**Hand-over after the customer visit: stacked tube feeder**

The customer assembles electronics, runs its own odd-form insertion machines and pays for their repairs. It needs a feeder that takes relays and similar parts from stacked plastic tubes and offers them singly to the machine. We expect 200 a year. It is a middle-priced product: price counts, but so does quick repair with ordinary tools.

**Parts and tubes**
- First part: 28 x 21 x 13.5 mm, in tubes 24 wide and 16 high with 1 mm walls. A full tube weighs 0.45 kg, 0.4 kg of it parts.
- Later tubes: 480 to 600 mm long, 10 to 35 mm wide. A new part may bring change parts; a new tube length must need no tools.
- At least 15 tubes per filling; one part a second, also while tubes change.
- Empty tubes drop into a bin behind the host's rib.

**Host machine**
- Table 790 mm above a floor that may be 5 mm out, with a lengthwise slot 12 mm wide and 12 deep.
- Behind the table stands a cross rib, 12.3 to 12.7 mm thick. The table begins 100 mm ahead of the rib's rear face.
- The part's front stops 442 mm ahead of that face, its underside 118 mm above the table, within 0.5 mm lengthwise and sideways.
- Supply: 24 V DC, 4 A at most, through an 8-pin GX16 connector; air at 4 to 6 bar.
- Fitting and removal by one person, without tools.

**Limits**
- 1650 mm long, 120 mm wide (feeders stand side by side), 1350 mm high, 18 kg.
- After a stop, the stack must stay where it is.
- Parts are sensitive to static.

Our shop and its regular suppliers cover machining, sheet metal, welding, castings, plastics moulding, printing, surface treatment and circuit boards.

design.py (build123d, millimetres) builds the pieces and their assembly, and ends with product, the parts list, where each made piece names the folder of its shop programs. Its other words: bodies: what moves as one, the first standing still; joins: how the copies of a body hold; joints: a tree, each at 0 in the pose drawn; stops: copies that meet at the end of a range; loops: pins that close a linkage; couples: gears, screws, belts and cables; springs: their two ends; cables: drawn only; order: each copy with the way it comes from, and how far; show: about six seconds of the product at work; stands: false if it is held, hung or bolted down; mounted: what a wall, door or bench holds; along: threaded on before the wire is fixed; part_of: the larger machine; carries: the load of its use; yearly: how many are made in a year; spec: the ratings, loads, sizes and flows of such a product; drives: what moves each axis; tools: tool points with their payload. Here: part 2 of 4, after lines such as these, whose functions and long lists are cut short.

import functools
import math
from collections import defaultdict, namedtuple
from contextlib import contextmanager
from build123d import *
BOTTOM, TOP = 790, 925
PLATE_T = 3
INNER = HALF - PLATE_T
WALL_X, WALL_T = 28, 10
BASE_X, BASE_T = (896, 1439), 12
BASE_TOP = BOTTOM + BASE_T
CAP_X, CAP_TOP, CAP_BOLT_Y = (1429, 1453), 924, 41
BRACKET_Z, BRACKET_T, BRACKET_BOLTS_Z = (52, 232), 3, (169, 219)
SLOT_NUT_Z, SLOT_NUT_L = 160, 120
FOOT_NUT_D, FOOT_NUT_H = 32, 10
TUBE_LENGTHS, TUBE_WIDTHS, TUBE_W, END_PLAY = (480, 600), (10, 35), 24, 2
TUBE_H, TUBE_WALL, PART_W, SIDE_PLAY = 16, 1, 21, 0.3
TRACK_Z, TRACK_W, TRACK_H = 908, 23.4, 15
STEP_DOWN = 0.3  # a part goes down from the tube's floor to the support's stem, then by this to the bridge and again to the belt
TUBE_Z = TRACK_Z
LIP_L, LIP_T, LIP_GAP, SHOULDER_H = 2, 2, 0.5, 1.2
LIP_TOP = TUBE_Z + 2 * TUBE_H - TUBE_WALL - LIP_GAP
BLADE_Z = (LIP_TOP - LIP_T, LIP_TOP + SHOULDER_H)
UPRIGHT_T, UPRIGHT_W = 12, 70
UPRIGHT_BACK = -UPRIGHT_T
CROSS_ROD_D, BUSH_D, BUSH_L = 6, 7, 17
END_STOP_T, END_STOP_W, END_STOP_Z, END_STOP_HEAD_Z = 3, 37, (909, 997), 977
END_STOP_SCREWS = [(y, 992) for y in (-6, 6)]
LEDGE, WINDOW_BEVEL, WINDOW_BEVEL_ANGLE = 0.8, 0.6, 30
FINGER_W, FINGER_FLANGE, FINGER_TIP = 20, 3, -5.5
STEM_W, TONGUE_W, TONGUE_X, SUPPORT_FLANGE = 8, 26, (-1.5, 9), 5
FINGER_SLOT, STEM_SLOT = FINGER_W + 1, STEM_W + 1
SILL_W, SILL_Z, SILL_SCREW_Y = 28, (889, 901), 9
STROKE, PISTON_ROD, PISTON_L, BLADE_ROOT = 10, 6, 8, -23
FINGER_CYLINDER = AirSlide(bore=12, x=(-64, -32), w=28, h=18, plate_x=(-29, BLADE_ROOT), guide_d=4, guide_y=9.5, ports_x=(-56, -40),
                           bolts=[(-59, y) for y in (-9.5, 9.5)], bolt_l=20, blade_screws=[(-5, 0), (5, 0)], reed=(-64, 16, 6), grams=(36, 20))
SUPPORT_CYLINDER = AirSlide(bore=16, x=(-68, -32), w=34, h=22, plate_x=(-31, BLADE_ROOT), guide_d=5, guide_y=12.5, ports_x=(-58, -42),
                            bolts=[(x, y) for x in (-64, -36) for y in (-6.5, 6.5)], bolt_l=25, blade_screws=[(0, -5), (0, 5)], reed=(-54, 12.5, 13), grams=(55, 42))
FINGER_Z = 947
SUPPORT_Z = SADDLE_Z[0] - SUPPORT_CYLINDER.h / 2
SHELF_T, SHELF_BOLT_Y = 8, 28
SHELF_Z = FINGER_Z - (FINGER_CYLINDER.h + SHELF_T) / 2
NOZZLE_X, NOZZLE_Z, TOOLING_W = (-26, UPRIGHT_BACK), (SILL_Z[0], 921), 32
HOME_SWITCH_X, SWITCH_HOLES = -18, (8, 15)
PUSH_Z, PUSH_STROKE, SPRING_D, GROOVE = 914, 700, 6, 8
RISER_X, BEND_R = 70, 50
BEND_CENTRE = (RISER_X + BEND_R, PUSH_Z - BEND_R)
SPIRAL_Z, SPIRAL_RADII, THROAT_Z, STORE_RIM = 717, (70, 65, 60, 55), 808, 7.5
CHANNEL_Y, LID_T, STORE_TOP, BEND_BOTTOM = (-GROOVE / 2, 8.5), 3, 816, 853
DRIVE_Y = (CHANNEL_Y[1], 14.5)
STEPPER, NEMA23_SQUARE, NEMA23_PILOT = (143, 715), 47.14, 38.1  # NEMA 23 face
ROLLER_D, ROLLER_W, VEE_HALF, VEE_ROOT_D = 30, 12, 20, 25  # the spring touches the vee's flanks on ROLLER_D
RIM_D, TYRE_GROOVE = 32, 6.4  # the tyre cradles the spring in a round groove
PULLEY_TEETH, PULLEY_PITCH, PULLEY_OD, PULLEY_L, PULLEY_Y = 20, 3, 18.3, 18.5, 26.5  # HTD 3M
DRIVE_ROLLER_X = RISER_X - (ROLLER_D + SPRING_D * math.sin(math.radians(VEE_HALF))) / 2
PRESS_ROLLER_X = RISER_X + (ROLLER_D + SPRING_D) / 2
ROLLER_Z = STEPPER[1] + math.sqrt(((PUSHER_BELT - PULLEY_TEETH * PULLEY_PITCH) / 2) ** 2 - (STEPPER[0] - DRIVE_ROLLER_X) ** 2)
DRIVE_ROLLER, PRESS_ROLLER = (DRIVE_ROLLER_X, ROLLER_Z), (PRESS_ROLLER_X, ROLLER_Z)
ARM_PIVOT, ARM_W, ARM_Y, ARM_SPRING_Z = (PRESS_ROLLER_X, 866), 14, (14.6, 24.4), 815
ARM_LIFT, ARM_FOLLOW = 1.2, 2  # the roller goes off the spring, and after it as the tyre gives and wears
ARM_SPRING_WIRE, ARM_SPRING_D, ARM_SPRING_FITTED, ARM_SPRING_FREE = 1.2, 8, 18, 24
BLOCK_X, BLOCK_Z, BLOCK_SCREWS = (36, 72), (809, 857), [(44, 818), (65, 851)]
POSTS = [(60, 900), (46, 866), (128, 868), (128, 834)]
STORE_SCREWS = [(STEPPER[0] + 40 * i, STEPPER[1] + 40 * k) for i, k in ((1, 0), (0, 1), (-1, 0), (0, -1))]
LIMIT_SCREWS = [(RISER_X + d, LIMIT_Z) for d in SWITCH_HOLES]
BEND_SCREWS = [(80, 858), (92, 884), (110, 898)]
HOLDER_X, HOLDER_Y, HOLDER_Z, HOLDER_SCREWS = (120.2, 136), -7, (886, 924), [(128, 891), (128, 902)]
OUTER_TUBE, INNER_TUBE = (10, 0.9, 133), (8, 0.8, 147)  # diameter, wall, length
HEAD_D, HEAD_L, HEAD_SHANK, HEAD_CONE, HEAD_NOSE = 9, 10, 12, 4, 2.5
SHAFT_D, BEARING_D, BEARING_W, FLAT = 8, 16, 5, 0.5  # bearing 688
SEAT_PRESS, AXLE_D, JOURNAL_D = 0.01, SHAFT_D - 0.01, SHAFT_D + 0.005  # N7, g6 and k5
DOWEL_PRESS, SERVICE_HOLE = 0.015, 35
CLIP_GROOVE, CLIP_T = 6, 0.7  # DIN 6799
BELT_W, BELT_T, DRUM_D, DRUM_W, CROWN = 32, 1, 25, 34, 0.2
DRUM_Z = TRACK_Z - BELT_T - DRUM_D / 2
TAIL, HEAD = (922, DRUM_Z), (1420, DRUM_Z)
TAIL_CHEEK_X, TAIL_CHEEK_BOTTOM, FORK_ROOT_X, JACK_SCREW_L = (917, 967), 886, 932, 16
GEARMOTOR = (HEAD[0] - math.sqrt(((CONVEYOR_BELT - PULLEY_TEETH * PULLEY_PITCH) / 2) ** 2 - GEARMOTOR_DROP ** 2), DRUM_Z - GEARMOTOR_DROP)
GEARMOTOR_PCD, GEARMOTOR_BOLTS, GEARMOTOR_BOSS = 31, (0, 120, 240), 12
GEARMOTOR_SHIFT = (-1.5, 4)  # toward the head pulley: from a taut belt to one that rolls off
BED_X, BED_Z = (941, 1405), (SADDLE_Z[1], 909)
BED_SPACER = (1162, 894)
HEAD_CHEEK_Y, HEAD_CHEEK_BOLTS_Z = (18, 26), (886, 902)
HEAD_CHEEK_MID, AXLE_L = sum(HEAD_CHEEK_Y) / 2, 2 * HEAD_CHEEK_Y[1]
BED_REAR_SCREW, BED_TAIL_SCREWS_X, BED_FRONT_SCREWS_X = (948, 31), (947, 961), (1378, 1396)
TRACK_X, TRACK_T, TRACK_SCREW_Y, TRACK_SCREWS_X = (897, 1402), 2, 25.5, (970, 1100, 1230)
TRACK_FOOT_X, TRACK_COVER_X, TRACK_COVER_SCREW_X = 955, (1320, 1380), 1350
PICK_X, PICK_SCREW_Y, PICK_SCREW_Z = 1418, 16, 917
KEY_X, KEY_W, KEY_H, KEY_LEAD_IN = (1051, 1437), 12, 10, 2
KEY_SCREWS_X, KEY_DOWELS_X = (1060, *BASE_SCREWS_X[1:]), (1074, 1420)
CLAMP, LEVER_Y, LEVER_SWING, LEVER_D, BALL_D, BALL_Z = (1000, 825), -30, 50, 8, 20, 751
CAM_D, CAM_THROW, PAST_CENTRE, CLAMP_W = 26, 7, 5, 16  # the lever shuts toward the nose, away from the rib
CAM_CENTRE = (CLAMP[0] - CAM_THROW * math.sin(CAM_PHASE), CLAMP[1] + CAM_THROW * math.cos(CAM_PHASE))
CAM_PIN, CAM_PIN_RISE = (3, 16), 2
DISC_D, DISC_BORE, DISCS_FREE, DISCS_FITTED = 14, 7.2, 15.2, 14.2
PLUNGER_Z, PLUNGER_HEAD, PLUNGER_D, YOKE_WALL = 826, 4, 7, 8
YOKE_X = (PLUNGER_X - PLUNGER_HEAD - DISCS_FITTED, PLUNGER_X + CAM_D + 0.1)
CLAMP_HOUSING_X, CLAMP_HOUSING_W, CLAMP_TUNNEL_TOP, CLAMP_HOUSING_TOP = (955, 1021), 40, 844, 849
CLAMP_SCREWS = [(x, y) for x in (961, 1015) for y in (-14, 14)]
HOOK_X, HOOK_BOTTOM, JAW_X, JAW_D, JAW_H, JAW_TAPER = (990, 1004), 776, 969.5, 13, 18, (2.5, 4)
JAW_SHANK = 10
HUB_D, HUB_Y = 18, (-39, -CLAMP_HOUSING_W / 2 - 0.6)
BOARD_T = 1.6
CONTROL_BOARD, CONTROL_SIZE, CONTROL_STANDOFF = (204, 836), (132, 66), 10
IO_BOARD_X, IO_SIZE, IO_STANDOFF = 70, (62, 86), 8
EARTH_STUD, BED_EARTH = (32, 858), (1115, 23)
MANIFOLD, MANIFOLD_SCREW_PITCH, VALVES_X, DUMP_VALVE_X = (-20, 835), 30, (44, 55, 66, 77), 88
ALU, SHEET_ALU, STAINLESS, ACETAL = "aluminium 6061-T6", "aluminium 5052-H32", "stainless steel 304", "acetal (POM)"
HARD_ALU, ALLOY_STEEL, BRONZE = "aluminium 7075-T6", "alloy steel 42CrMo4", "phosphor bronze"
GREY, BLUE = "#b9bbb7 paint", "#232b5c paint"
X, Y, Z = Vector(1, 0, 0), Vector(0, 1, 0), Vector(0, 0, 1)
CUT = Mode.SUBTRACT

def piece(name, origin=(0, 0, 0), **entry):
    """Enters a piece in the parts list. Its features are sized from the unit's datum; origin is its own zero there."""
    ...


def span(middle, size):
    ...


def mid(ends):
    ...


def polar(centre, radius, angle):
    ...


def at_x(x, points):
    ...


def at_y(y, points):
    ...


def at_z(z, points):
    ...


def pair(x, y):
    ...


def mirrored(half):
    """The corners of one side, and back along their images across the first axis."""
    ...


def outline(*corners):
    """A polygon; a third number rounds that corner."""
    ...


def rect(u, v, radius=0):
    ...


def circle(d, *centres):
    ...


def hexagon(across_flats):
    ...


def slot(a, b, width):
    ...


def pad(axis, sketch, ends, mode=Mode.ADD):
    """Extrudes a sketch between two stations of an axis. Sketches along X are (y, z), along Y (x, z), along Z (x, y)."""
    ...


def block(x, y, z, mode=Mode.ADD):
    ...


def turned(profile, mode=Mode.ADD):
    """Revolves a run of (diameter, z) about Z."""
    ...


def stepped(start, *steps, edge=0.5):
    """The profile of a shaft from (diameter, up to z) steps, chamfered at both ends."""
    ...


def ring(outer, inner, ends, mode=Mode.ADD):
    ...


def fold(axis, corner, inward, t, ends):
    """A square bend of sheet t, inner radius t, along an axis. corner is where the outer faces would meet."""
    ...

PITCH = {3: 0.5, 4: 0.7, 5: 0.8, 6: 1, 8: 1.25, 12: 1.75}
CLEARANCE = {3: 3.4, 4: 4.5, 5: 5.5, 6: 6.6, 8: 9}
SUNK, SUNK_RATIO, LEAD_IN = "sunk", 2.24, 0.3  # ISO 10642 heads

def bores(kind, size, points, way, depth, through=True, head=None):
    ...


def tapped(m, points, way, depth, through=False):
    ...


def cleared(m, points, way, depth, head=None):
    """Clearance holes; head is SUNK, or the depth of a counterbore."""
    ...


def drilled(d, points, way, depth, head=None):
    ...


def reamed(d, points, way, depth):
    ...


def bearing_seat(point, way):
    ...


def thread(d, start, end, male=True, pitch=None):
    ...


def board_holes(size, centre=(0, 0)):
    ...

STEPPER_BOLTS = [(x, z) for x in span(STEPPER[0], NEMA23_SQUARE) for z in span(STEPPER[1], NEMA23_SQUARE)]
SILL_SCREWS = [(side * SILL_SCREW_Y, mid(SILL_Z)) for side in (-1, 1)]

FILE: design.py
@piece("End stop", (0, 0, TRACK_Z), material=STAINLESS, finish="stainless steel")
def make_end_stop():  # stops the tube and passes the part; the cheeks are set in line with the edges of its head
    faces, window, roof = (-END_STOP_T, 0), TUBE_W / 2 - LEDGE, TUBE_Z + TUBE_H - LEDGE
    bevel_x = -WINDOW_BEVEL / math.tan(math.radians(WINDOW_BEVEL_ANGLE))
    with BuildPart() as part:
        pad(X, rect(span(0, END_STOP_W), (END_STOP_Z[0], END_STOP_HEAD_Z), 2), faces)
        pad(X, rect(span(0, TUBE_W + 2 * SIDE_PLAY), END_STOP_Z, 2), faces)
        pad(Z, outline(*mirrored([(faces[0], window), (bevel_x, window), (0, window + WINDOW_BEVEL)])), (END_STOP_Z[0], roof), CUT)
        pad(X, slot((-TUBE_W / 2, roof - 1.5), (TUBE_W / 2, roof - 1.5), 3), faces, CUT)  # the bevels run out here
        pad(X, rect(span(0, FINGER_SLOT), (BLADE_Z[0] - 0.7, BLADE_Z[1] + 0.7), 0.5), faces, CUT)
        cleared(3, at_x(0, END_STOP_SCREWS), -X, END_STOP_T, SUNK)
    return part.part


@piece("Sill", (0, 0, SILL_Z[1]), material=BRONZE, finish="bronze")
def make_sill():  # the support slides on it, so the stack bears on the upright and not on the cylinder
    with BuildPart() as part:
        block((-END_STOP_T, 0), span(0, SILL_W), SILL_Z)
        cleared(3, at_x(0, SILL_SCREWS), -X, END_STOP_T, SUNK)
    return part.part


@piece("Shelf", (UPRIGHT_BACK, 0, SHELF_Z))
def make_shelf():
    faces = span(SHELF_Z, SHELF_T)
    tongue = [(-END_STOP_T - 0.3, FINGER_W / 2), (UPRIGHT_BACK, FINGER_W / 2)]  # bears the finger up to the end stop
    with BuildPart() as part:
        pad(Z, outline(*mirrored([*tongue, (UPRIGHT_BACK, 34), (-30, 34, 4), (-46, 15, 8), (FINGER_CYLINDER.x[0], 15, 3)])), faces)
        pad(Z, rect((BLADE_ROOT - 4, 5), span(0, FINGER_W + 3), 4.5), (BLADE_Z[0], faces[1]), CUT)  # the finger's slideway
        tapped(3, at_z(faces[1], FINGER_CYLINDER.bolts), -Z, SHELF_T, True)
        tapped(4, at_z(SHELF_Z, pair(UPRIGHT_BACK, SHELF_BOLT_Y)), -X, 9.5)
    return part.part


@piece("Finger", (BLADE_ROOT, 0, FINGER_Z), material=ALLOY_STEEL, finish="blackened steel")
def make_finger():
    neck, shoulder, (low, top), high = BLADE_ROOT + FINGER_FLANGE, FINGER_TIP - LIP_L, BLADE_Z, FINGER_Z + 4
    with BuildPart() as part:
        pad(Y, outline((BLADE_ROOT, low), (FINGER_TIP, low), (FINGER_TIP, LIP_TOP - LIP_GAP), (FINGER_TIP - LIP_GAP, LIP_TOP), (shoulder, LIP_TOP), (shoulder, top),
                       (neck, top), (neck, high), (BLADE_ROOT, high)), span(0, FINGER_W))
        cleared(3, at_x(BLADE_ROOT, [(y, FINGER_Z + z) for y, z in FINGER_CYLINDER.blade_screws]), X, FINGER_FLANGE)
    return part.part


SUPPORT_ROOT = BLADE_ROOT + STROKE


@piece("Support", (SUPPORT_ROOT, 0, SUPPORT_Z), material="tool steel O1", finish="blackened steel")
def make_support():  # its tongue lies under both walls of the tube
    root, neck, (heel, tip), foot, stem = SUPPORT_ROOT, SUPPORT_ROOT + SUPPORT_FLANGE, TONGUE_X, SUPPORT_Z - 9, TRACK_Z + 2 * STEP_DOWN
    with BuildPart() as part:
        pad(Y, outline((root, foot), (neck, foot), (neck, SILL_Z[1], 5.2), (heel, SILL_Z[1]), (heel, TUBE_Z), (heel - 0.5, TUBE_Z, 5.2), (heel - 4, stem), (root, stem, 0.5)), span(0, STEM_W))
        pad(Y, outline((heel, SILL_Z[1]), (tip, SILL_Z[1], 0.5), (tip, TUBE_Z, 1), (heel, TUBE_Z)), span(0, TONGUE_W))
        cleared(3, at_x(root, [(y, SUPPORT_Z + z) for y, z in SUPPORT_CYLINDER.blade_screws]), X, SUPPORT_FLANGE)
    return part.part


HOME_SCREWS = [(HOME_SWITCH_X, y) for y in SWITCH_HOLES]


@piece("Nozzle", (UPRIGHT_BACK, 0, PUSH_Z))
def make_nozzle():
    (low, high), half = NOZZLE_Z, TOOLING_W / 2
    with BuildPart() as part:
        pad(X, rect((-half, 20), NOZZLE_Z, 1), NOZZLE_X)
        pad(X, rect(span(0, STEM_SLOT + 3), (low - 5, TUBE_Z + TUBE_WALL), 2.2), NOZZLE_X, CUT)
        reamed(INNER_TUBE[0] + 0.05, [(UPRIGHT_BACK, 0, PUSH_Z)], -X, NOZZLE_X[1] - NOZZLE_X[0])
        tapped(3, at_x(UPRIGHT_BACK, SILL_SCREWS), -X, 9)
        tapped(3, [(mid(NOZZLE_X), -half, PUSH_Z)], Y, half - 3, True)
        tapped(3, at_z(high, HOME_SCREWS), -Z, 6)
    return part.part


@piece("Bridge", (UPRIGHT_BACK, 0, TRACK_Z))
def make_bridge():  # dead plate from the front upright to the belt
    low, top = NOZZLE_Z[0], TRACK_Z + STEP_DOWN
    with BuildPart() as part:
        pad(Y, outline((UPRIGHT_BACK, low), (UPRIGHT_BACK, top), (-31, top), (-31, top - 2), (-23, top - 2), (-23, low)), span(0, TOOLING_W))
        pad(Z, rect((-25, 0), span(0, STEM_SLOT), 2.2), (low, top), CUT)
        tapped(3, at_x(UPRIGHT_BACK, SILL_SCREWS), -X, 11, True)
    return part.part


# ======================================================================== pusher drive
def tension_slot(centre, width, motor, driven, shift):
    """A slot along the line from a motor to the pulley that it drives."""
    line = (Vector(driven) - Vector(motor)).normalized()
    return slot(*(tuple(Vector(centre) + line * d)[:2] for d in shift), width)


def spiral():
    """Centre, radius and first angle of the store's half turns, from the outside in."""
    x = RISER_X
    for k, radius in enumerate(SPIRAL_RADII):
        way = -1 if k % 2 else 1
        yield (x + way * radius, SPIRAL_Z), radius, 90 + 90 * way
        x += 2 * way * radius


def arc_groove(centre, radius, start, size):
    with BuildSketch(mode=Mode.PRIVATE) as sketch:
        with BuildLine(mode=Mode.PRIVATE):
            arc = CenterArc(centre, radius, start, size)
        SlotArc(arc, GROOVE)
    return sketch.sketch


@piece("Drive plate", (STEPPER[0], DRIVE_Y[0], STEPPER[1]))
def make_drive_plate():
    near, t = DRIVE_Y[0], DRIVE_Y[1] - DRIVE_Y[0]
    with BuildPart() as part:
        pad(Y, outline((96, 668, 12), (190, 668, 12), (190, 762, 12), (137, 790, 20), (137, 909, 4), (50, 909, 4), (36, 872, 6), (36, 811, 6), (70, 795, 10), (96, 745, 20)), DRIVE_Y)
        for centre, width in [(STEPPER, NEMA23_PILOT + 0.3), *((c, CLEARANCE[4]) for c in STEPPER_BOLTS)]:
            pad(Y, tension_slot(centre, width, STEPPER, DRIVE_ROLLER, (-1.5, 1.5)), DRIVE_Y, CUT)
        pad(Y, slot((PRESS_ROLLER_X - ARM_FOLLOW + 0.5, ROLLER_Z), (PRESS_ROLLER_X + ARM_LIFT - 0.5, ROLLER_Z), 11), DRIVE_Y, CUT)  # its ends stop the roller pin
        drilled(22.2, at_y(near, [DRIVE_ROLLER]), Y, t)
        cleared(4, at_y(near, POSTS + BLOCK_SCREWS), Y, t, SUNK)
        tapped(3, at_y(near, STORE_SCREWS + LIMIT_SCREWS + BEND_SCREWS + HOLDER_SCREWS), Y, t, True)
        tapped(5, at_y(near, [ARM_PIVOT]), Y, t, True)
    return part.part


POST_PROFILE = stepped(0, (12, INNER - DRIVE_Y[1]))


@piece("Drive post")
def make_drive_post():
    with BuildPart() as part:
        turned(POST_PROFILE)
        tapped(4, [(0, 0, 0)], Z, 8.5)
        tapped(4, [(0, 0, POST_PROFILE[-1][1])], -Z, 8.5)
    return part.part


def store_blank(faces):
    radius = SPIRAL_RADII[0]
    with BuildSketch(mode=Mode.PRIVATE) as sketch:
        with BuildLine():
            rim = CenterArc((RISER_X + radius, SPIRAL_Z), radius + STORE_RIM, 180, 290)
            Polyline(rim @ 1, (RISER_X + 24, STORE_TOP), (RISER_X - STORE_RIM, STORE_TOP), rim @ 0)
        make_face()
        with Locations(STEPPER):
            RectangleRounded(64, 64, 7, mode=CUT)
    pad(Y, sketch.sketch, faces)


def bend_blank(faces):
    radius = BEND_R + GROOVE / 2 + 2.5
    with BuildSketch(mode=Mode.PRIVATE) as sketch:
        with BuildLine():
            rim = CenterArc(BEND_CENTRE, radius, 90, 90)
            Polyline(rim @ 1, (BEND_CENTRE[0] - radius, BEND_BOTTOM), (RISER_X + 18, BEND_BOTTOM), (BEND_CENTRE[0], HOLDER_Z[0]), rim @ 0)
        make_face()
    pad(Y, sketch.sketch, faces)


GROOVE_Y, LID_Y, CHANNEL_T = span(0, GROOVE), (CHANNEL_Y[0] - LID_T, CHANNEL_Y[0]), CHANNEL_Y[1] - CHANNEL_Y[0]


@piece("Spring store", (STEPPER[0], 0, STEPPER[1]), material=ACETAL, finish="white plastic")
def make_spring_store():
    with BuildPart() as part:
        store_blank(CHANNEL_Y)
        pad(Y, rect(span(RISER_X, GROOVE), (SPIRAL_Z - 2.6, THROAT_Z + 1.5), 2.6), GROOVE_Y, CUT)
        block(span(RISER_X, SPRING_D + 0.4), GROOVE_Y, (THROAT_Z, STORE_TOP), CUT)  # the throat stops the tail collar
        for centre, radius, start in spiral():
            pad(Y, arc_groove(centre, radius, start, 180), GROOVE_Y, CUT)
        cleared(3, at_y(CHANNEL_Y[0], STORE_SCREWS + LIMIT_SCREWS), Y, CHANNEL_T)
    return part.part


@piece("Store lid", (STEPPER[0], 0, STEPPER[1]), material="acrylic", finish="clear")
def make_store_lid():
    with BuildPart() as part:
        store_blank(LID_Y)
        cleared(3, at_y(LID_Y[0], STORE_SCREWS + LIMIT_SCREWS), Y, LID_T)
    return part.part


@piece("Spring bend", (BEND_CENTRE[0], 0, BEND_CENTRE[1]), material=ACETAL, finish="white plastic")
def make_spring_bend():
    with BuildPart() as part:
        bend_blank(CHANNEL_Y)
        block(span(RISER_X, GROOVE), GROOVE_Y, (BEND_BOTTOM, BEND_CENTRE[1]), CUT)
        pad(Y, arc_groove(BEND_CENTRE, BEND_R, 90, 90), GROOVE_Y, CUT)
        cleared(3, at_y(CHANNEL_Y[0], BEND_SCREWS), Y, CHANNEL_T)
        drilled(6, at_y(CHANNEL_Y[0], [ARM_PIVOT]), Y, CHANNEL_T)  # clears the pivot screw's tip
    return part.part


@piece("Bend lid", (BEND_CENTRE[0], 0, BEND_CENTRE[1]), material="acrylic", finish="clear")
def make_bend_lid():
    with BuildPart() as part:
        bend_blank(LID_Y)
        cleared(3, at_y(LID_Y[0], BEND_SCREWS), Y, LID_T)
    return part.part


@piece("Tube holder", (HOLDER_X[0], 0, PUSH_Z))
def make_tube_holder():
    with BuildPart() as part:
        block(HOLDER_X, (HOLDER_Y, DRIVE_Y[0]), HOLDER_Z)
        reamed(OUTER_TUBE[0] + 0.05, [(HOLDER_X[1], 0, PUSH_Z)], -X, HOLDER_X[1] - HOLDER_X[0])
        cleared(3, at_y(HOLDER_Y, HOLDER_SCREWS), Y, DRIVE_Y[0] - HOLDER_Y)
        tapped(3, [(mid(HOLDER_X), 0, HOLDER_Z[1])], -Z, 6, True)
    return part.part


@piece("Outer tube", material=STAINLESS, finish="stainless steel")
def make_outer_tube():
    d, wall, length = OUTER_TUBE
    with BuildPart() as part:
        ring(d, d - 2 * wall, (0, length))
    return part.part


@piece("Inner tube", material="brass C260", finish="brass")
def make_inner_tube():  # telescopes as the tube length is set
    d, wall, length = INNER_TUBE
    with BuildPart() as part:
        ring(d, d - 2 * wall, (0, length))
        for z, way in ((0, Z), (length, -Z)):
            reamed(d - 2 * wall, [(0, 0, z)], way, 5)
    return part.part


# The coil's turns are the nut for both stubs; seated on their flanks it measures 6.1, in bores of 6.4
COIL_BORE, COIL_THREAD, COIL_PITCH, HEAD_STUB, STUB, COLLAR_L = 4, 4.6, 1, 12, 7, 6.5
STUB_RELIEF_D, STUB_RELIEF = 3.3, 1.6
CONE_FOOT = -LEAD_IN - HEAD_CONE * (INNER_TUBE[0] - 2 * INNER_TUBE[1] - SPRING_D) / (HEAD_D - SPRING_D)  # at home the cone seats in the inner tube's mouth
HEAD_PROFILE = [*stepped(-HEAD_SHANK - HEAD_STUB, (COIL_THREAD, -HEAD_SHANK), (SPRING_D, 0), edge=0.7)[:-2],
                (SPRING_D, CONE_FOOT), (HEAD_D, CONE_FOOT + HEAD_CONE), (HEAD_D, HEAD_L - HEAD_NOSE), (SPRING_D, HEAD_L)]  # the cones lead it over every edge, both ways
COLLAR_PROFILE = stepped(-STUB, (COIL_THREAD, 0), (GROOVE - 1, COLLAR_L), edge=0.7)
HEAD_RELIEF, COLLAR_RELIEF = (-HEAD_SHANK - STUB_RELIEF, -HEAD_SHANK), (-STUB_RELIEF, 0)
MAGNET_D, MAGNET_H, MAGNET_SCREW, MAGNET_DEPTH = 3, 4, 12, 12.5


@piece("Pusher head", material=ACETAL + ", static-dissipative", finish="black plastic", threads=[thread(COIL_THREAD, (0, 0, HEAD_RELIEF[0]), (0, 0, -HEAD_SHANK - HEAD_STUB), pitch=COIL_PITCH)])
def make_pusher_head():  # a set screw shuts the magnet in
    with BuildPart() as part:
        turned(HEAD_PROFILE)
        ring(SPRING_D, STUB_RELIEF_D, HEAD_RELIEF, CUT)
        tapped(4, [(0, 0, HEAD_L)], -Z, MAGNET_DEPTH + MAGNET_H - 2.5 * PITCH[4])
    return part.part


@piece("Tail collar", material="stainless steel 303", finish="stainless steel", threads=[thread(COIL_THREAD, (0, 0, -STUB_RELIEF), (0, 0, -STUB), pitch=COIL_PITCH)])
def make_tail_collar():  # the hard stop of the stroke; its magnet trips the limit switch
    with BuildPart() as part:
        turned(COLLAR_PROFILE)
        ring(SPRING_D, STUB_RELIEF_D, COLLAR_RELIEF, CUT)
        bores("drill", MAGNET_D + 0.1, [(0, 0, COLLAR_L)], -Z, MAGNET_H, through=False)
    return part.part


@piece("Bearing block", (DRIVE_ROLLER_X, DRIVE_Y[1], ROLLER_Z))
def make_bearing_block():
    with BuildPart() as part:
        pad(Y, rect(BLOCK_X, BLOCK_Z, 2), (DRIVE_Y[1], PULLEY_Y))
        pad(Y, circle(22, DRIVE_ROLLER), DRIVE_Y)
        reamed(BEARING_D - SEAT_PRESS, at_y(PULLEY_Y, [DRIVE_ROLLER]), -Y, PULLEY_Y - DRIVE_Y[0])
        tapped(4, at_y(DRIVE_Y[1], BLOCK_SCREWS), Y, PULLEY_Y - DRIVE_Y[1], True)
        tapped(4, [(BLOCK_X[1], mid(ARM_Y), ARM_SPRING_Z)], -X, 12)
    return part.part


SPACER_PROFILE = stepped(0, (BEARING_D - 0.06, PULLEY_Y - DRIVE_Y[0] - 2 * BEARING_W), edge=0.3)


@piece("Bearing spacer")
def make_bearing_spacer():  # bonded into the block, it is the shoulder for both bearings
    length = SPACER_PROFILE[-1][1]
    with BuildPart() as part:
        turned(SPACER_PROFILE)
        drilled(13.5, [(0, 0, length)], -Z, length)
    return part.part


SHAFT_END = PULLEY_Y + PULLEY_L
DRIVE_ROLLER_PROFILE = stepped(-ROLLER_W / 2, (RIM_D, ROLLER_W / 2), (10, DRIVE_Y[0]), (JOURNAL_D, SHAFT_END))
VEE = [(d, (SPRING_D * math.cos(math.radians(VEE_HALF)) + (d - ROLLER_D) * math.tan(math.radians(VEE_HALF))) / 2) for d in (VEE_ROOT_D, ROLLER_D + 4)]  # diameter, half width
SET_FLAT = (SHAFT_END - 7, SHAFT_END)


def shaft_flat(ends):
    block((SHAFT_D / 2 - FLAT, SHAFT_D), span(0, SHAFT_D), ends, CUT)


@piece("Drive roller", material="steel C45", finish="blackened steel")
def make_drive_roller():
    with BuildPart() as part:
        turned(DRIVE_ROLLER_PROFILE)
        revolve(Plane.XZ * outline(*((d / 2, half) for d, half in VEE), *((d / 2, -half) for d, half in VEE[::-1])), Axis.Z, mode=CUT)
        shaft_flat(SET_FLAT)
    return part.part


TYRE_BORE, GLUE_GAP = 22, 0.1
TYRE_PROFILE = stepped(-ROLLER_W / 2, (RIM_D, ROLLER_W / 2))
PRESSURE_HUB_PROFILE = stepped(-ROLLER_W / 2, (TYRE_BORE - GLUE_GAP, ROLLER_W / 2))


def idler_bore(width):
    drilled(14, [(0, 0, width / 2)], -Z, width)
    for side in (-1, 1):
        bearing_seat((0, 0, side * width / 2), Z * -side)


@piece("Pressure hub")
def make_pressure_hub():
    with BuildPart() as part:
        turned(PRESSURE_HUB_PROFILE)
        idler_bore(ROLLER_W)
    return part.part


@piece("Pressure tyre", material="TPU", finish="#c98a2b plastic")
def make_pressure_tyre():  # 95 Shore A
    with BuildPart() as part:
        turned(TYRE_PROFILE)
        pad(Z, circle(TYRE_BORE), span(0, ROLLER_W), CUT)
        revolve(Plane.XZ * circle(TYRE_GROOVE, ((ROLLER_D + TYRE_GROOVE) / 2, 0)), Axis.Z, mode=CUT)
    return part.part


ROLLER_PIN_PROFILE = stepped(-ROLLER_W / 2 - 2.5, (AXLE_D, ROLLER_W / 2), (10, ARM_Y[0]), (SHAFT_D + 0.04, ARM_Y[1]))
PIN_GROOVE = (-ROLLER_W / 2 - CLIP_T - 0.05, -ROLLER_W / 2)


@piece("Roller pin", material="stainless steel 303", finish="stainless steel")
def make_roller_pin():
    with BuildPart() as part:
        turned(ROLLER_PIN_PROFILE)
        ring(SHAFT_D + 1, CLIP_GROOVE, PIN_GROOVE, CUT)
    return part.part


@piece("Pressure arm", (ARM_PIVOT[0], ARM_Y[0], ARM_PIVOT[1]), material=HARD_ALU)
def make_pressure_arm():
    t = ARM_Y[1] - ARM_Y[0]
    with BuildPart() as part:
        pad(Y, rect(span(ARM_PIVOT[0], ARM_W), (ARM_SPRING_Z - 8, ARM_PIVOT[1] + 7), 3), ARM_Y)
        reamed(6, at_y(ARM_Y[0], [ARM_PIVOT]), Y, t)
        reamed(SHAFT_D, at_y(ARM_Y[0], [PRESS_ROLLER]), Y, t)
        drilled(5.2, [(ARM_PIVOT[0] + ARM_W / 2, mid(ARM_Y), ARM_SPRING_Z)], -X, ARM_W)
    return part.part


@piece("Arm spring", material="spring steel", finish="steel")
def make_arm_spring():
    with BuildPart() as part:
        ring(ARM_SPRING_D, ARM_SPRING_D - 2 * ARM_SPRING_WIRE, (0, ARM_SPRING_FITTED))
    return part.part


# ======================================================================== conveyor
CASSETTE_SCREWS = [p for x in (*BED_TAIL_SCREWS_X, BED_SPACER[0], *BED_FRONT_SCREWS_X) for p in pair(x, HEAD_CHEEK_MID)]
TRACK_SCREWS = [p for x in TRACK_SCREWS_X for p in pair(x, TRACK_SCREW_Y)]
TRACK_COVER_SCREWS = pair(TRACK_COVER_SCREW_X, TRACK_SCREW_Y)
TRACK_FOOT, TRACK_ROOF = BED_Z[1] + TRACK_T, TRACK_Z + TRACK_H


@piece("Belt bed", (BED_X[0], 0, BED_Z[1]), finish="nickel")
def make_belt_bed():  # its plating conducts, and drains the belt to the earth lead
    half = [(BED_X[0], 37, 2), (960, 37, 4), (970, 30, 8), (BED_X[1], 30, 2)]
    with BuildPart() as part:
        pad(Z, outline(*mirrored(half)), BED_Z)
        block(BED_X, span(0, BELT_W + 3), (TRACK_Z - BELT_T - 0.1, BED_Z[1]), CUT)  # passes parts to 32 wide
        cleared(3, at_z(BED_Z[1], CASSETTE_SCREWS + pair(*BED_REAR_SCREW)), -Z, BED_Z[1] - BED_Z[0], SUNK)
        tapped(4, at_z(BED_Z[1], [BED_EARTH]), -Z, BED_Z[1] - BED_Z[0], True)
        tapped(3, at_z(BED_Z[1], TRACK_SCREWS + TRACK_COVER_SCREWS), -Z, BED_Z[1] - BED_Z[0], True)
    return part.part


@piece("Bed spacer", (BED_SPACER[0], 0, BED_SPACER[1]))
def make_bed_spacer():
    with BuildPart() as part:
        block(span(BED_SPACER[0], 10), (-INNER, INNER), (BED_SPACER[1] - 6, BED_Z[0]))
        tapped(3, at_z(BED_Z[0], pair(BED_SPACER[0], HEAD_CHEEK_MID)), -Z, 7)
        for side in (-1, 1):
            tapped(4, at_y(side * INNER, [BED_SPACER]), Y * -side, 8.5)
    return part.part

def track_rail():  # the blue powder coat is a dissipative one, IEC 61340-5-1
    t, wall, foot_x = TRACK_T, TRACK_W / 2, (TRACK_FOOT_X, TRACK_X[1])
    low = BED_Z[1] + 2 * t
    notch = (TRACK_COVER_X[0] - 0.3, TRACK_COVER_X[1] + 0.3)
    block(foot_x, (wall + 2 * t, 37), (BED_Z[1], TRACK_FOOT))
    fold(X, (wall, BED_Z[1]), (1, 1), t, foot_x)
    pad(Y, outline((TRACK_X[0], low + 1), (foot_x[0], low), (TRACK_X[1], low), (TRACK_X[1], TOP), (TRACK_X[0], TOP)), (wall, wall + t))
    block(notch, (wall, wall + t), (TRACK_ROOF - 0.5, TOP), CUT)
    for x in (*TRACK_SCREWS_X, TRACK_COVER_SCREW_X):  # for parts 8 to 25 wide; wider ones bring rails with a shorter foot
        pad(Z, slot((x, TRACK_SCREW_Y - 4), (x, TRACK_SCREW_Y + 7), CLEARANCE[3]), (BED_Z[1], TRACK_FOOT), CUT)


@piece("Far track rail", (TRACK_X[0], TRACK_W / 2, BED_Z[1]), material=SHEET_ALU, finish=BLUE)
def make_far_track_rail():
    with BuildPart() as part:
        track_rail()
    return part.part


@piece("Near track rail", (TRACK_X[0], -TRACK_W / 2, BED_Z[1]), material=SHEET_ALU, finish=BLUE)
def make_near_track_rail():
    with BuildPart() as part:
        track_rail()
        mirror(about=Plane.XZ, mode=Mode.REPLACE)
    return part.part


@piece("Track cover", (TRACK_COVER_SCREW_X, 0, TOP), material=SHEET_ALU, finish=BLUE)
def make_track_cover():  # keeps the queue down at the pick
    with BuildPart() as part:
        pad(Z, rect(TRACK_COVER_X, (-31.5, 31.5), 4), (TRACK_ROOF, TOP))
        pad(Z, slot((TRACK_COVER_X[0] + 12, 0), (TRACK_COVER_X[1] - 12, 0), 5), (TRACK_ROOF, TOP), CUT)
        cleared(3, at_z(TOP, TRACK_COVER_SCREWS), -Z, TOP - TRACK_ROOF, SUNK)
    return part.part


CHEEK_BACK = [(BASE_X[1], 880), (BASE_X[1], BED_Z[1]), (BED_X[1] + 5, BED_Z[1]), (BED_X[1] + 5, BED_Z[0], 4.5), (1370, BED_Z[0])]
GEARMOTOR_SCREWS = [polar(GEARMOTOR, GEARMOTOR_PCD / 2, a) for a in GEARMOTOR_BOLTS]


def head_cheek_holes(side):
    inner, y = side * HEAD_CHEEK_Y[0], side * HEAD_CHEEK_MID
    drilled(14, at_y(inner, [HEAD]), Y * side, 8)
    bearing_seat((HEAD[0], inner, DRUM_Z), Y * side)
    tapped(4, at_x(BASE_X[1], [(y, z) for z in HEAD_CHEEK_BOLTS_Z]), -X, 7.5)
    tapped(3, at_z(BED_Z[0], [(x, y) for x in BED_FRONT_SCREWS_X]), -Z, 7)


@piece("Head cheek", (HEAD[0], -HEAD_CHEEK_Y[0], DRUM_Z))
def make_head_cheek():
    with BuildPart() as part:
        pad(Y, outline(*CHEEK_BACK, (1370, 889, 3), (1400, 880, 10)), [-y for y in HEAD_CHEEK_Y])
        head_cheek_holes(-1)
    return part.part


@piece("Motor cheek", (HEAD[0], HEAD_CHEEK_Y[0], DRUM_Z))
def make_motor_cheek():
    with BuildPart() as part:
        pad(Y, outline(*CHEEK_BACK, (1354, 846, 15), (1354, 812, 15), (1398, 812, 15), (1408, 866, 15)), HEAD_CHEEK_Y)
        for centre, width in [(GEARMOTOR, GEARMOTOR_BOSS + 0.2), *((c, CLEARANCE[3]) for c in GEARMOTOR_SCREWS)]:
            pad(Y, tension_slot(centre, width, GEARMOTOR, HEAD, GEARMOTOR_SHIFT), HEAD_CHEEK_Y, CUT)
        head_cheek_holes(1)
    return part.part


@piece("Tail cheek", (TAIL[0], HEAD_CHEEK_MID, DRUM_Z))
def make_tail_cheek():  # the axle slides in its fork, and a jack screw bears on the fork's root
    with BuildPart() as part:
        pad(Y, rect(TAIL_CHEEK_X, (TAIL_CHEEK_BOTTOM, BED_Z[0]), 1), HEAD_CHEEK_Y)
        pad(Y, rect((TAIL_CHEEK_X[0] - 5, FORK_ROOT_X), span(DRUM_Z, SHAFT_D + 0.1), 2.2), HEAD_CHEEK_Y, CUT)
        tapped(3, at_z(BED_Z[0], [(x, HEAD_CHEEK_MID) for x in BED_TAIL_SCREWS_X]), -Z, 7)
    return part.part


DRUM = [(DRUM_D - 2 * CROWN, -DRUM_W / 2), (DRUM_D, -8), (DRUM_D, 8), (DRUM_D - 2 * CROWN, DRUM_W / 2)]
HEAD_PULLEY_PROFILE = [(SHAFT_D - 1, -24), (JOURNAL_D, -23.5), (JOURNAL_D, -HEAD_CHEEK_Y[0]), (10, -HEAD_CHEEK_Y[0]), (10, -DRUM_W / 2), *DRUM,
                       (10, DRUM_W / 2), (10, HEAD_CHEEK_Y[0]), (JOURNAL_D, HEAD_CHEEK_Y[0]), (JOURNAL_D, SHAFT_END - 0.5), (SHAFT_D - 1, SHAFT_END)]
AXLE_PROFILE = stepped(-AXLE_L / 2, (AXLE_D, AXLE_L / 2))
AXLE_GROOVES = [(side * DRUM_W / 2, side * (DRUM_W / 2 + CLIP_T + 0.05)) for side in (-1, 1)]


@piece("Head pulley", material=HARD_ALU)
def make_head_pulley():
    with BuildPart() as part:
        turned(HEAD_PULLEY_PROFILE)
        shaft_flat(SET_FLAT)
    return part.part


@piece("Tail pulley")
def make_tail_pulley():
    with BuildPart() as part:
        turned(DRUM)
        idler_bore(DRUM_W)
    return part.part


@piece("Tail axle", material="stainless steel 303", finish="stainless steel")
def make_tail_axle():
    with BuildPart() as part:
        turned(AXLE_PROFILE)
        for groove in AXLE_GROOVES:
            ring(SHAFT_D + 1, CLIP_GROOVE, groove, CUT)
        tapped(4, at_x(-SHAFT_D / 2, pair(0, HEAD_CHEEK_MID)), X, SHAFT_D, True)
    return part.part


@piece("Pick stop", (PICK_X, 0, PICK_SCREW_Z), material="stainless steel 303", finish="stainless steel")
def make_pick_stop():
    mouth, nest, relief, faces = TRACK_X[1] + 1, PART_W / 2 + SIDE_PLAY, 4.4, (BED_Z[1] + 1, CAP_TOP)
    half = [(CAP_X[0], 21), (mouth, 21, 2), (mouth, nest + 1.5), (mouth + 4, nest), (PICK_X, nest)]  # nest with a lead-in
    with BuildPart() as part:
        pad(Z, outline(*mirrored(half)), faces)
        pad(Z, slot(*pair(PICK_X - relief / 2, nest), relief), faces, CUT)  # frees the part's corners
        tapped(4, at_z(PICK_SCREW_Z, pair(CAP_X[0], PICK_SCREW_Y)), -X, 7.5)
    return part.part


# ======================================================================== host mount
@piece("Locating key", (KEY_X[0], 0, BOTTOM), material="steel C45", finish="blackened steel")
def make_locating_key():
    with BuildPart() as part:
        block(KEY_X, span(0, KEY_W), (BOTTOM - KEY_H, BOTTOM))
        chamfer(part.edges().filter_by(Axis.X).group_by(Axis.Z)[0], KEY_LEAD_IN)  # leads down into the host's slot
        tapped(5, at_z(BOTTOM, [(x, 0) for x in KEY_SCREWS_X]), -Z, KEY_H, True)
        reamed(5 - DOWEL_PRESS, at_z(BOTTOM, [(x, 0) for x in KEY_DOWELS_X]), -Z, KEY_H)
    return part.part


JAW_PROFILE = [(JAW_D - 2 * JAW_TAPER[0], -JAW_H), (JAW_D, JAW_TAPER[1] - JAW_H), *stepped(-JAW_H, (JAW_D, 0), (JAW_SHANK + 0.04, BASE_T - 0.5))[2:]]


@piece("Jaw pin", material=ALLOY_STEEL, finish="blackened steel")
def make_jaw_pin():
    with BuildPart() as part:
        turned(JAW_PROFILE)
    return part.part


@piece("Clamp housing", (CLAMP[0], 0, BASE_TOP))
def make_clamp_housing():
    with BuildPart() as part:
        block(CLAMP_HOUSING_X, span(0, CLAMP_HOUSING_W), (BASE_TOP, CLAMP_HOUSING_TOP))
        block(CLAMP_HOUSING_X, span(0, CLAMP_W + 0.2), (BASE_TOP, CLAMP_TUNNEL_TOP), CUT)
        cleared(4, at_z(BASE_TOP, CLAMP_SCREWS), Z, CLAMP_HOUSING_TOP - BASE_TOP)
        drilled(8, [(CLAMP[0], 0, CLAMP_HOUSING_TOP)], -Z, CLAMP_HOUSING_TOP - CLAMP_TUNNEL_TOP)  # reaches the cam's pin
        reamed(SHAFT_D, at_y(-CLAMP_HOUSING_W / 2, [CLAMP]), Y, CLAMP_HOUSING_W)
    return part.part


@piece("Clamp block", (CLAMP[0], 0, BASE_TOP), material=ALLOY_STEEL, finish="blackened steel")
def make_clamp_block():
    faces, top = span(0, CLAMP_W), CLAMP_TUNNEL_TOP - 0.1
    (left, right), floor = YOKE_X, CLAMP[1] - CAM_D / 2 - 1.2
    back, front = left - YOKE_WALL, right + YOKE_WALL
    with BuildPart() as part:
        pad(Y, outline((HOOK_X[0], HOOK_BOTTOM + JAW_TAPER[1]), (HOOK_X[0] + JAW_TAPER[0], HOOK_BOTTOM), (HOOK_X[1], HOOK_BOTTOM, 3), (HOOK_X[1], BASE_TOP, 5.2), (front, BASE_TOP), (front, top),
                       (right, top, 1), (right, floor, 5.2), (left, floor, 5.2), (left, top, 1), (back, top), (back, BASE_TOP), (HOOK_X[0], BASE_TOP, 5.2)), faces)
        reamed(PLUNGER_D, [(back, 0, PLUNGER_Z)], X, YOKE_WALL)
    return part.part


PLUNGER_L = PLUNGER_HEAD + DISCS_FITTED + YOKE_WALL
PLUNGER_PROFILE = stepped(0, (DISC_D + 1, PLUNGER_HEAD), (PLUNGER_D - 0.05, PLUNGER_L), edge=0.3)


@piece("Cam plunger", material=ALLOY_STEEL, finish="blackened steel")
def make_cam_plunger():  # a screw in its tail keeps the discs preloaded
    with BuildPart() as part:
        turned(PLUNGER_PROFILE)
        tapped(4, [(0, 0, PLUNGER_L)], -Z, 10.5)
    return part.part


@piece("Cam", material=BRONZE, finish="bronze")
def make_cam():  # the lever's stop lies past its dead centre
    with BuildPart() as part:
        pad(Z, circle(CAM_D, (CAM_CENTRE[1] - CLAMP[1], CAM_CENTRE[0] - CLAMP[0])), span(0, CLAMP_W))
        reamed(SHAFT_D, [(0, 0, CLAMP_W / 2)], -Z, CLAMP_W)
        drilled(CAM_PIN[0], [(CAM_CENTRE[1] - CLAMP[1] + CAM_D / 2, 0, 0)], -X, CAM_D + 0.5)
    return part.part


CAM_SHAFT_PROFILE = stepped(HUB_Y[0], (HUB_D, HUB_Y[1]), (SHAFT_D - 0.04, CLAMP_HOUSING_W / 2))
BALL_SEAT, LEVER_STUD, RELIEF_D, LEVER_RELIEF = BALL_D / 2 - 1, 13, 4.6, (-1.6, 0)
LEVER_L = CLAMP[1] - BALL_Z - BALL_SEAT
LEVER_PROFILE = stepped(-LEVER_STUD, (6, 0), (LEVER_D, LEVER_L + HUB_D / 2 - 1), edge=0.7)
LEVER_NECK_D, LEVER_NECK = 7, span(LEVER_L, 4.2)


@piece("Cam shaft", material=ALLOY_STEEL, finish="blackened steel")
def make_cam_shaft():
    with BuildPart() as part:
        turned(CAM_SHAFT_PROFILE)
        tapped(4, [(0, 0, HUB_Y[0])], Z, 6, True)
        reamed(LEVER_D + 0.05, [(-HUB_D / 2, 0, LEVER_Y)], X, HUB_D)
        drilled(CAM_PIN[0], [(SHAFT_D / 2, 0, 0)], -X, SHAFT_D)
    return part.part


@piece("Clamp lever", material=ALLOY_STEEL, finish="nickel", threads=[thread(6, (0, 0, LEVER_RELIEF[0]), (0, 0, -LEVER_STUD))])
def make_clamp_lever():
    with BuildPart() as part:
        turned(LEVER_PROFILE)
        ring(7, RELIEF_D, LEVER_RELIEF, CUT)
        ring(LEVER_D + 1, LEVER_NECK_D, LEVER_NECK, CUT)  # takes the hub's set screw
    return part.part


# ======================================================================== boards
def bare_board(size):
    pad(Z, rect(span(0, size[0]), span(0, size[1])), (0, BOARD_T))
    pad(Z, circle(3.2, *board_holes(size)), (0, BOARD_T), CUT)


@piece("Control board", material="FR4", finish="green plastic")
def make_control_board():
    with BuildPart() as part:
        bare_board(CONTROL_SIZE)
    return part.part


@piece("IO board", material="FR4", finish="green plastic")
def make_io_board():
    with BuildPart() as part:
        bare_board(IO_SIZE)
    return part.part


# ======================================================================== standard parts
KEY_SIZE = {3: 2.5, 4: 3, 5: 4, 6: 5, 8: 6}


def shank(m, length):
    return [(0.78 * m, -length), (m, 0.11 * m - length)]


@functools.cache
def cap(m, length):
    @piece(f"Cap screw M{m}x{length}", bought=f"ISO4762 M{m}x{length}", finish="stainless steel")
    def make():
        head = {3: 5.5, 4: 7, 5: 8.5, 8: 13}[m]
        with BuildPart() as part:
            turned([*shank(m, length), (m, 0), (head, 0), (head, 0.9 * m), (0.9 * head, m)])
            pad(Z, hexagon(KEY_SIZE[m]), (0.45 * m, m), CUT)
        return part.part
    return make


@functools.cache
def sunk(m, length):
    @piece(f"Sunk screw M{m}x{length}", bought=f"ISO10642 M{m}x{length}", finish="steel")
    def make():
        with BuildPart() as part:
            turned([*shank(m, length), (m, (1 - SUNK_RATIO) * m / 2), (SUNK_RATIO * m, 0)])
            pad(Z, hexagon(KEY_SIZE[m] - 0.5), (-0.44 * m, 0), CUT)
        return part.part
    return make


@functools.cache
def button(m, length, finish="stainless steel"):
    @piece(f"Button screw M{m}x{length}", bought=f"ISO7380 M{m}x{length}", finish=finish)
    def make():
        head, high = {3: 5.7, 4: 7.6, 5: 9.5, 6: 10.5}[m], 0.55 * m
        with BuildPart() as part:
            turned([*shank(m, length), (m, 0), (head, 0), (head, 0.15 * high), (0.9 * head, 0.4 * high), (0.45 * head, high)])
            pad(Z, hexagon(0.6 * m), (0.3 * high, high), CUT)
        return part.part
    return make


@functools.cache
def grub(m, length):
    @piece(f"Set screw M{m}x{length}", bought=f"ISO4026 M{m}x{length}")
    def make():
        with BuildPart() as part:
            turned([*shank(m, length), (m, 0)])
            pad(Z, hexagon(m / 2), (-0.39 * length, 0), CUT)
        return part.part
    return make


def plain_ring(name, outer, inner, high, **entry):
    @piece(name, **entry)
    def make():
        with BuildPart() as part:
            ring(outer, inner, (0, high))
        return part.part
    return make


make_washer = plain_ring("Washer M4", 9, 4.3, 0.8, bought="ISO7089 M4")
make_large_washer = plain_ring("Large washer M4", 12, 4.3, 1, bought="washer ISO 7093 M4", material="stainless steel", finish="stainless steel", grams=0.8)
make_disc_springs = plain_ring("Disc springs", DISC_D, DISC_BORE, DISCS_FITTED, bought=f"disc springs DIN 2093 A 14 x 7.2 x 0.8, stack of eight nested pairs, {DISCS_FREE} free",
                               material="spring steel", finish="blackened steel", grams=11)
make_strap_bush = plain_ring("Strap bush", BUSH_D + 0.04, CROSS_ROD_D + 0.05, BUSH_L, bought=f"dry-running polymer plain bush {CROSS_ROD_D} x {BUSH_D} x {BUSH_L}", material="PTFE", finish="dark grey plastic", grams=0.3)
make_wave_washer = plain_ring("Wave washer", 16, 8.4, 0.5, bought="DIN137 M8")
make_long_standoff = plain_ring("Long standoff", 4.2, 3, CONTROL_STANDOFF, bought=f"STANDOFF M3x{CONTROL_STANDOFF}")
make_short_standoff = plain_ring("Short standoff", 4.2, 3, IO_STANDOFF, bought=f"STANDOFF M3x{IO_STANDOFF}")
make_cover_spacer = plain_ring("Cover spacer", 6, 3.2, TRACK_ROOF - TRACK_FOOT, bought=f"spacer sleeve 6 x 3.2 x {TRACK_ROOF - TRACK_FOOT:g}", material="aluminium", finish="aluminium", grams=0.7)
make_inner_ring = plain_ring("Inner ring", 10.6, SHAFT_D, BEARING_W, bought="BEARING 688")


@piece("Outer ring", bought="BEARING 688")
def make_outer_ring():
    with BuildPart() as part:
        ring(BEARING_D, 13.4, (0, BEARING_W))
        ring(13.4, 10.7, (0.3, BEARING_W - 0.3))
    return part.part


@piece("E clip", bought="DIN6799 6")
def make_e_clip():
    with BuildPart() as part:
        ring(12, CLIP_GROOVE, (0, CLIP_T))
        block((0, 7), span(0, 5.2), (0, CLIP_T), CUT)
    return part.part


def clinch_nut(m, outer, high, hole):
    @piece(f"Clinch nut M{m}", bought=f"CLINCH M{m}")
    def make():
        with BuildPart() as part:
            ring(outer, m, (0, high))
            ring(hole, m, (-0.9, 0))
        return part.part
    return make


make_small_clinch_nut, make_clinch_nut = clinch_nut(3, 6.3, 1.5, 4.2), clinch_nut(4, 7.9, 2, 5.4)


@piece("Spring pin", bought="slotted spring pin ISO 8752, 3 x 16", material="spring steel", finish="blackened steel", grams=0.5)
def make_spring_pin():
    d, length = CAM_PIN
    with BuildPart() as part:
        turned(stepped(-length / 2, (d + 0.06, length / 2), edge=0.3))
        pad(Z, circle(0.6 * d), span(0, length), CUT)
    return part.part


@piece("Hole plug", bought=f"snap-in hole plug {SERVICE_HOLE}, for panels of 3", material="PA6", finish="light grey plastic", grams=3)
def make_hole_plug():
    d, grip = SERVICE_HOLE, -PLATE_T - 0.05
    with BuildPart() as part:
        turned([(d - 1, -10), (d + 0.8, grip), (d - 0.2, grip), (d - 0.2, 0), (d + 4, 0), (d + 3, 1.2)])
        pad(Z, circle(d - 2.2), (-10, 0), CUT)
        for angle in range(0, 180, 30):
            pad(Z, slot(polar((0, 0), -d, angle), polar((0, 0), d, angle), 3), (-10, 0), CUT)
    return part.part


@piece("Foot nut", bought=f"knurled nut M12, {FOOT_NUT_D} x {FOOT_NUT_H}", material="steel", finish="zinc steel", grams=53, threads=[thread(12, (0, 0, 0), (0, 0, FOOT_NUT_H), False)])
def make_foot_nut():  # turned by hand
    d, high = FOOT_NUT_D, FOOT_NUT_H
    with BuildPart() as part:
        turned([(d - 2, 0), (d, 1), (d, high - 1), (d - 2, high)])
        flutes(d, 24, (0, high))
        pad(Z, circle(12), (0, high), CUT)
    return part.part


SLOT_NUT_HOLES = [(z - SLOT_NUT_Z, 0) for z in BRACKET_BOLTS_Z]


@piece("Slot nut", bought=f"T-slot bar for slot 8, {SLOT_NUT_L} long, two M6", material="steel", finish="blackened steel", grams=86,
       threads=[thread(6, (*p, 1.8), (*p, -5), False) for p in SLOT_NUT_HOLES])
def make_slot_nut():  # both bolts hold it to the bracket, and its rib keys the bracket into the leg's slot
    with BuildPart() as part:
        pad(Z, rect((0, SLOT_NUT_L), (-8, 8), 2), (-5, 0))
        block((0, SLOT_NUT_L), (-4, 4), (0, 1.8))
        pad(Z, circle(6, *SLOT_NUT_HOLES), (-5, 1.8), CUT)
    return part.part


@piece("Earth nut", bought="ISO4032 M4")
def make_earth_nut():
    with BuildPart() as part:
        pad(Z, hexagon(7), (0, 3.2))
        turned([(7, 0), (8.2, 0.45), (8.2, 2.75), (7, 3.2)], Mode.INTERSECT)
        pad(Z, circle(4), (0, 3.2), CUT)
    return part.part


LUG_T, LUG_L, LUG_BARREL = 0.8, 14, 3.6


@piece("Earth lug", bought="toothed ring terminal M4, 1.5 mm2", material="copper", finish="nickel", grams=0.8)
def make_earth_lug():
    with BuildPart() as part:
        ring(8, 4.3, (0, LUG_T))
        block((3, LUG_L), (-1.5, 1.5), (0, LUG_T))
        pad(X, rect(span(0, LUG_BARREL), (0, LUG_BARREL), 1.5), (LUG_L - 7, LUG_L))
    return part.part


TAB_W, TAB_X, TAB_L = 6.3, 7.8, 12


@piece("Earth tab", bought="push-on tab 6.3 x 0.8, bent square, for M4", material="brass", finish="nickel", grams=0.9)
def make_earth_tab():  # the host's bonding strap is pushed on by hand
    t, width = LUG_T, span(0, TAB_W)
    with BuildPart() as part:
        ring(8, 4.3, (0, t))
        block((3, TAB_X - 2 * t), width, (0, t))
        fold(Y, (TAB_X, 0), (-1, 1), t, width)
        block((TAB_X - t, TAB_X), width, (2 * t, TAB_L))
    return part.part


@piece("Pivot screw", bought="shoulder screw ISO 7379 6 x 10, M5", material="steel", finish="blackened steel", grams=6, threads=[thread(5, (0, 0, 0), (0, 0, -9.5))])
def make_pivot_screw():
    with BuildPart() as part:
        turned(stepped(-9.5, (5, 0), (5.96, 10), (10, 14.5)))
        pad(Z, hexagon(3), (12, 14.5), CUT)
    return part.part


@functools.cache
def dowel(name, d, length):
    @piece(name, bought=f"ISO2338 {d}x{length}")
    def make():
        with BuildPart() as part:
            turned(stepped(0, (d, length), edge=d / 10))
        return part.part
    return make


make_key_dowel, make_cross_rod = dowel("Key dowel", 5, 20), dowel("Cross rod", CROSS_ROD_D, UPRIGHT_W)


@piece("Magnet", bought=f"MAGNET {MAGNET_D}x{MAGNET_H}")
def make_magnet():
    with BuildPart() as part:
        turned(stepped(0, (MAGNET_D, MAGNET_H), edge=0.2))
    return part.part


# ======================================================================== bought units
FOOT = "levelling foot, dish 100, stud M12 with 35 of thread, with rubber boot"


@piece("Foot", bought=FOOT, material="steel", finish="#8c8572 paint", grams=198, threads=[thread(12, (0, 0, 36), (0, 0, 72))])
def make_foot():
    with BuildPart() as part:
        turned([(100, 0), (100, 3), (94, 6), (56, 15), (12, 15), (12, 71), (10, 72)])
        pad(Z, hexagon(17), (27, 35))
    return part.part


@piece("Foot boot", bought=FOOT, material="rubber", finish="black rubber", grams=25)
def make_foot_boot():
    with BuildPart() as part:
        turned([(55, 15), (54, 21), (46, 25), (24, 27)])
        pad(Z, circle(12), (15, 27), CUT)
    return part.part


@piece("Ball knob", bought="ball knob DIN 319, 20, M6", material="bakelite", finish="black plastic", grams=6, threads=[thread(6, (0, 0, BALL_SEAT), (0, 0, -5), False)])
def make_ball_knob():
    with BuildPart() as part:
        Sphere(BALL_D / 2)
        pad(Z, circle(BALL_D), (BALL_SEAT, BALL_D), CUT)
        pad(Z, circle(6), (-5, BALL_SEAT), CUT)
    return part.part


def flutes(d, count, ends):
    pad(Z, circle(1.2, *(polar((0, 0), d / 2 + 0.2, 360 * k / count) for k in range(count))), ends, CUT)


@piece("Cheek knob", bought="knurled thumb screw M5x14, head 13", material="stainless steel", finish="stainless steel", grams=17, threads=[thread(5, (0, 0, 14), (0, 0, 0))])
def make_cheek_knob():
    with BuildPart() as part:
        turned([(4, 0), (5, 0.5), (5, 14), (9, 14), (9, 21), (13, 22), (13, 32.5), (10, 34)])
        flutes(13, 16, (21, 34))
    return part.part


@piece("Length knob", bought="knurled thumb screw M5x35, plastic head 18", material="steel", finish="#4a73b5 plastic", grams=9, threads=[thread(5, (0, 0, 35), (0, 0, 0))])
def make_length_knob():
    with BuildPart() as part:
        turned([(4, 0), (5, 0.5), (5, 35), (18, 35), (18, 39), (16.5, 43.5), (14, 45)])
        flutes(18, 18, (35, 45))
    return part.part


def guided_cylinder(c, body_name, slide_name, reed_name):
    unit = f"guided air cylinder, double acting, bore {c.bore}, stroke {STROKE}, 0.7 MPa, with reed switch option"
    (back, front), top, guides, ports = c.x, c.h / 2, [(-c.guide_y, 0), (c.guide_y, 0)], [(x, 0) for x in c.ports_x]

    @piece(body_name, bought=unit, material="aluminium", finish="aluminium", grams=c.grams[0], threads=[thread(5, (*p, top), (*p, top - 3.5), False) for p in ports])
    def make_body():
        with BuildPart() as part:
            pad(X, rect(span(0, c.w), (-top, top), 1), c.x)
            pad(X, circle(c.bore), span(mid(c.x), PISTON_L + STROKE), CUT)
            pad(X, circle(PISTON_ROD + 0.06), (mid(c.x), front), CUT)
            pad(X, circle(c.guide_d + 0.06, *guides), (back + 9, front), CUT)
            pad(Z, circle(5, *ports), (top - 3.5, top), CUT)
            cleared(3, at_z(top, c.bolts), -Z, c.h, 3.5)
        return part.part

    @piece(slide_name, bought=unit, material="steel", finish="steel", grams=c.grams[1], threads=[thread(3, (BLADE_ROOT, *p), (c.plate_x[0], *p), False) for p in c.blade_screws])
    def make_slide():
        piston = span(mid(c.x) - STROKE / 2, PISTON_L)
        with BuildPart() as part:
            pad(X, rect(span(0, c.w - 2), span(0, c.h - 2), 1), c.plate_x)
            pad(X, circle(c.guide_d, *guides), (back + 10, c.plate_x[0]))
            pad(X, circle(PISTON_ROD), (piston[1], c.plate_x[0]))
            pad(X, circle(c.bore - 3), piston)
            pad(X, circle(c.bore - 0.06), span(mid(piston), 4))
            pad(X, circle(3, *c.blade_screws), c.plate_x, CUT)
        return part.part

    @piece(reed_name, bought=unit, material="PBT", finish="black plastic", grams=2)
    def make_reed():
        with BuildPart() as part:
            pad(X, rect((-2, 2), (-2, 2), 0.5), (0, 22))
        return part.part
    return make_body, make_slide, make_reed


make_cylinder_body, make_cylinder_slide, make_reed_switch = guided_cylinder(FINGER_CYLINDER, "Cylinder body", "Cylinder slide", "Reed switch")
make_support_cylinder, make_support_slide, make_support_reed = guided_cylinder(SUPPORT_CYLINDER, "Support cylinder body", "Support cylinder slide", "Support reed switch")


FITTING_H = 15


def push_in_fitting(m, hose, body, high):
    turned([(m, -3), (m, 0), (body - 1, 0), (body - 1, 5), (body, 6), (body, high - 3), (hose + 1.5, high - 3), (hose + 1.5, high - 1), (body - 0.5, high - 1), (body - 0.5, high)])
    pad(Z, hexagon(body), (0, 4))
    turned([(m / 2, -3), (m / 2, 5), (hose, 5), (hose, high)], CUT)


@piece("Fitting", bought="push-in fitting M5 for 4 mm hose, with exhaust throttle", material="brass", finish="nickel", grams=3, threads=[thread(5, (0, 0, 0), (0, 0, -3))])
def make_fitting():
    with BuildPart() as part:
        push_in_fitting(5, 4, 8, FITTING_H)
    return part.part


@piece("Air inlet", bought="push-in fitting M5 for 6 mm hose", material="brass", finish="nickel", grams=5, threads=[thread(5, (0, 0, 0), (0, 0, -3))])
def make_air_inlet():
    with BuildPart() as part:
        push_in_fitting(5, 6, 10, 19)
    return part.part


@piece("Silencer", bought="sintered exhaust silencer M5", material="bronze", finish="bronze", grams=2, threads=[thread(5, (0, 0, 0), (0, 0, -3))])
def make_silencer():
    with BuildPart() as part:
        turned([(5, -3), (5, 0), (7, 0), (5, 10)])
        pad(Z, hexagon(8), (0, 3))
    return part.part


VALVE_BANK = "valve manifold with four 5/2 solenoid valves behind one 3/2 dump valve, 10 mm, 24 V 0.4 W, 0.7 MPa"
MANIFOLD_X, MANIFOLD_L, MANIFOLD_W, MANIFOLD_H = WALL_X + WALL_T / 2, 66, 20, 40
OUTLETS = [(x - MANIFOLD_X, y) for x in VALVES_X for y in (-5, 5)]
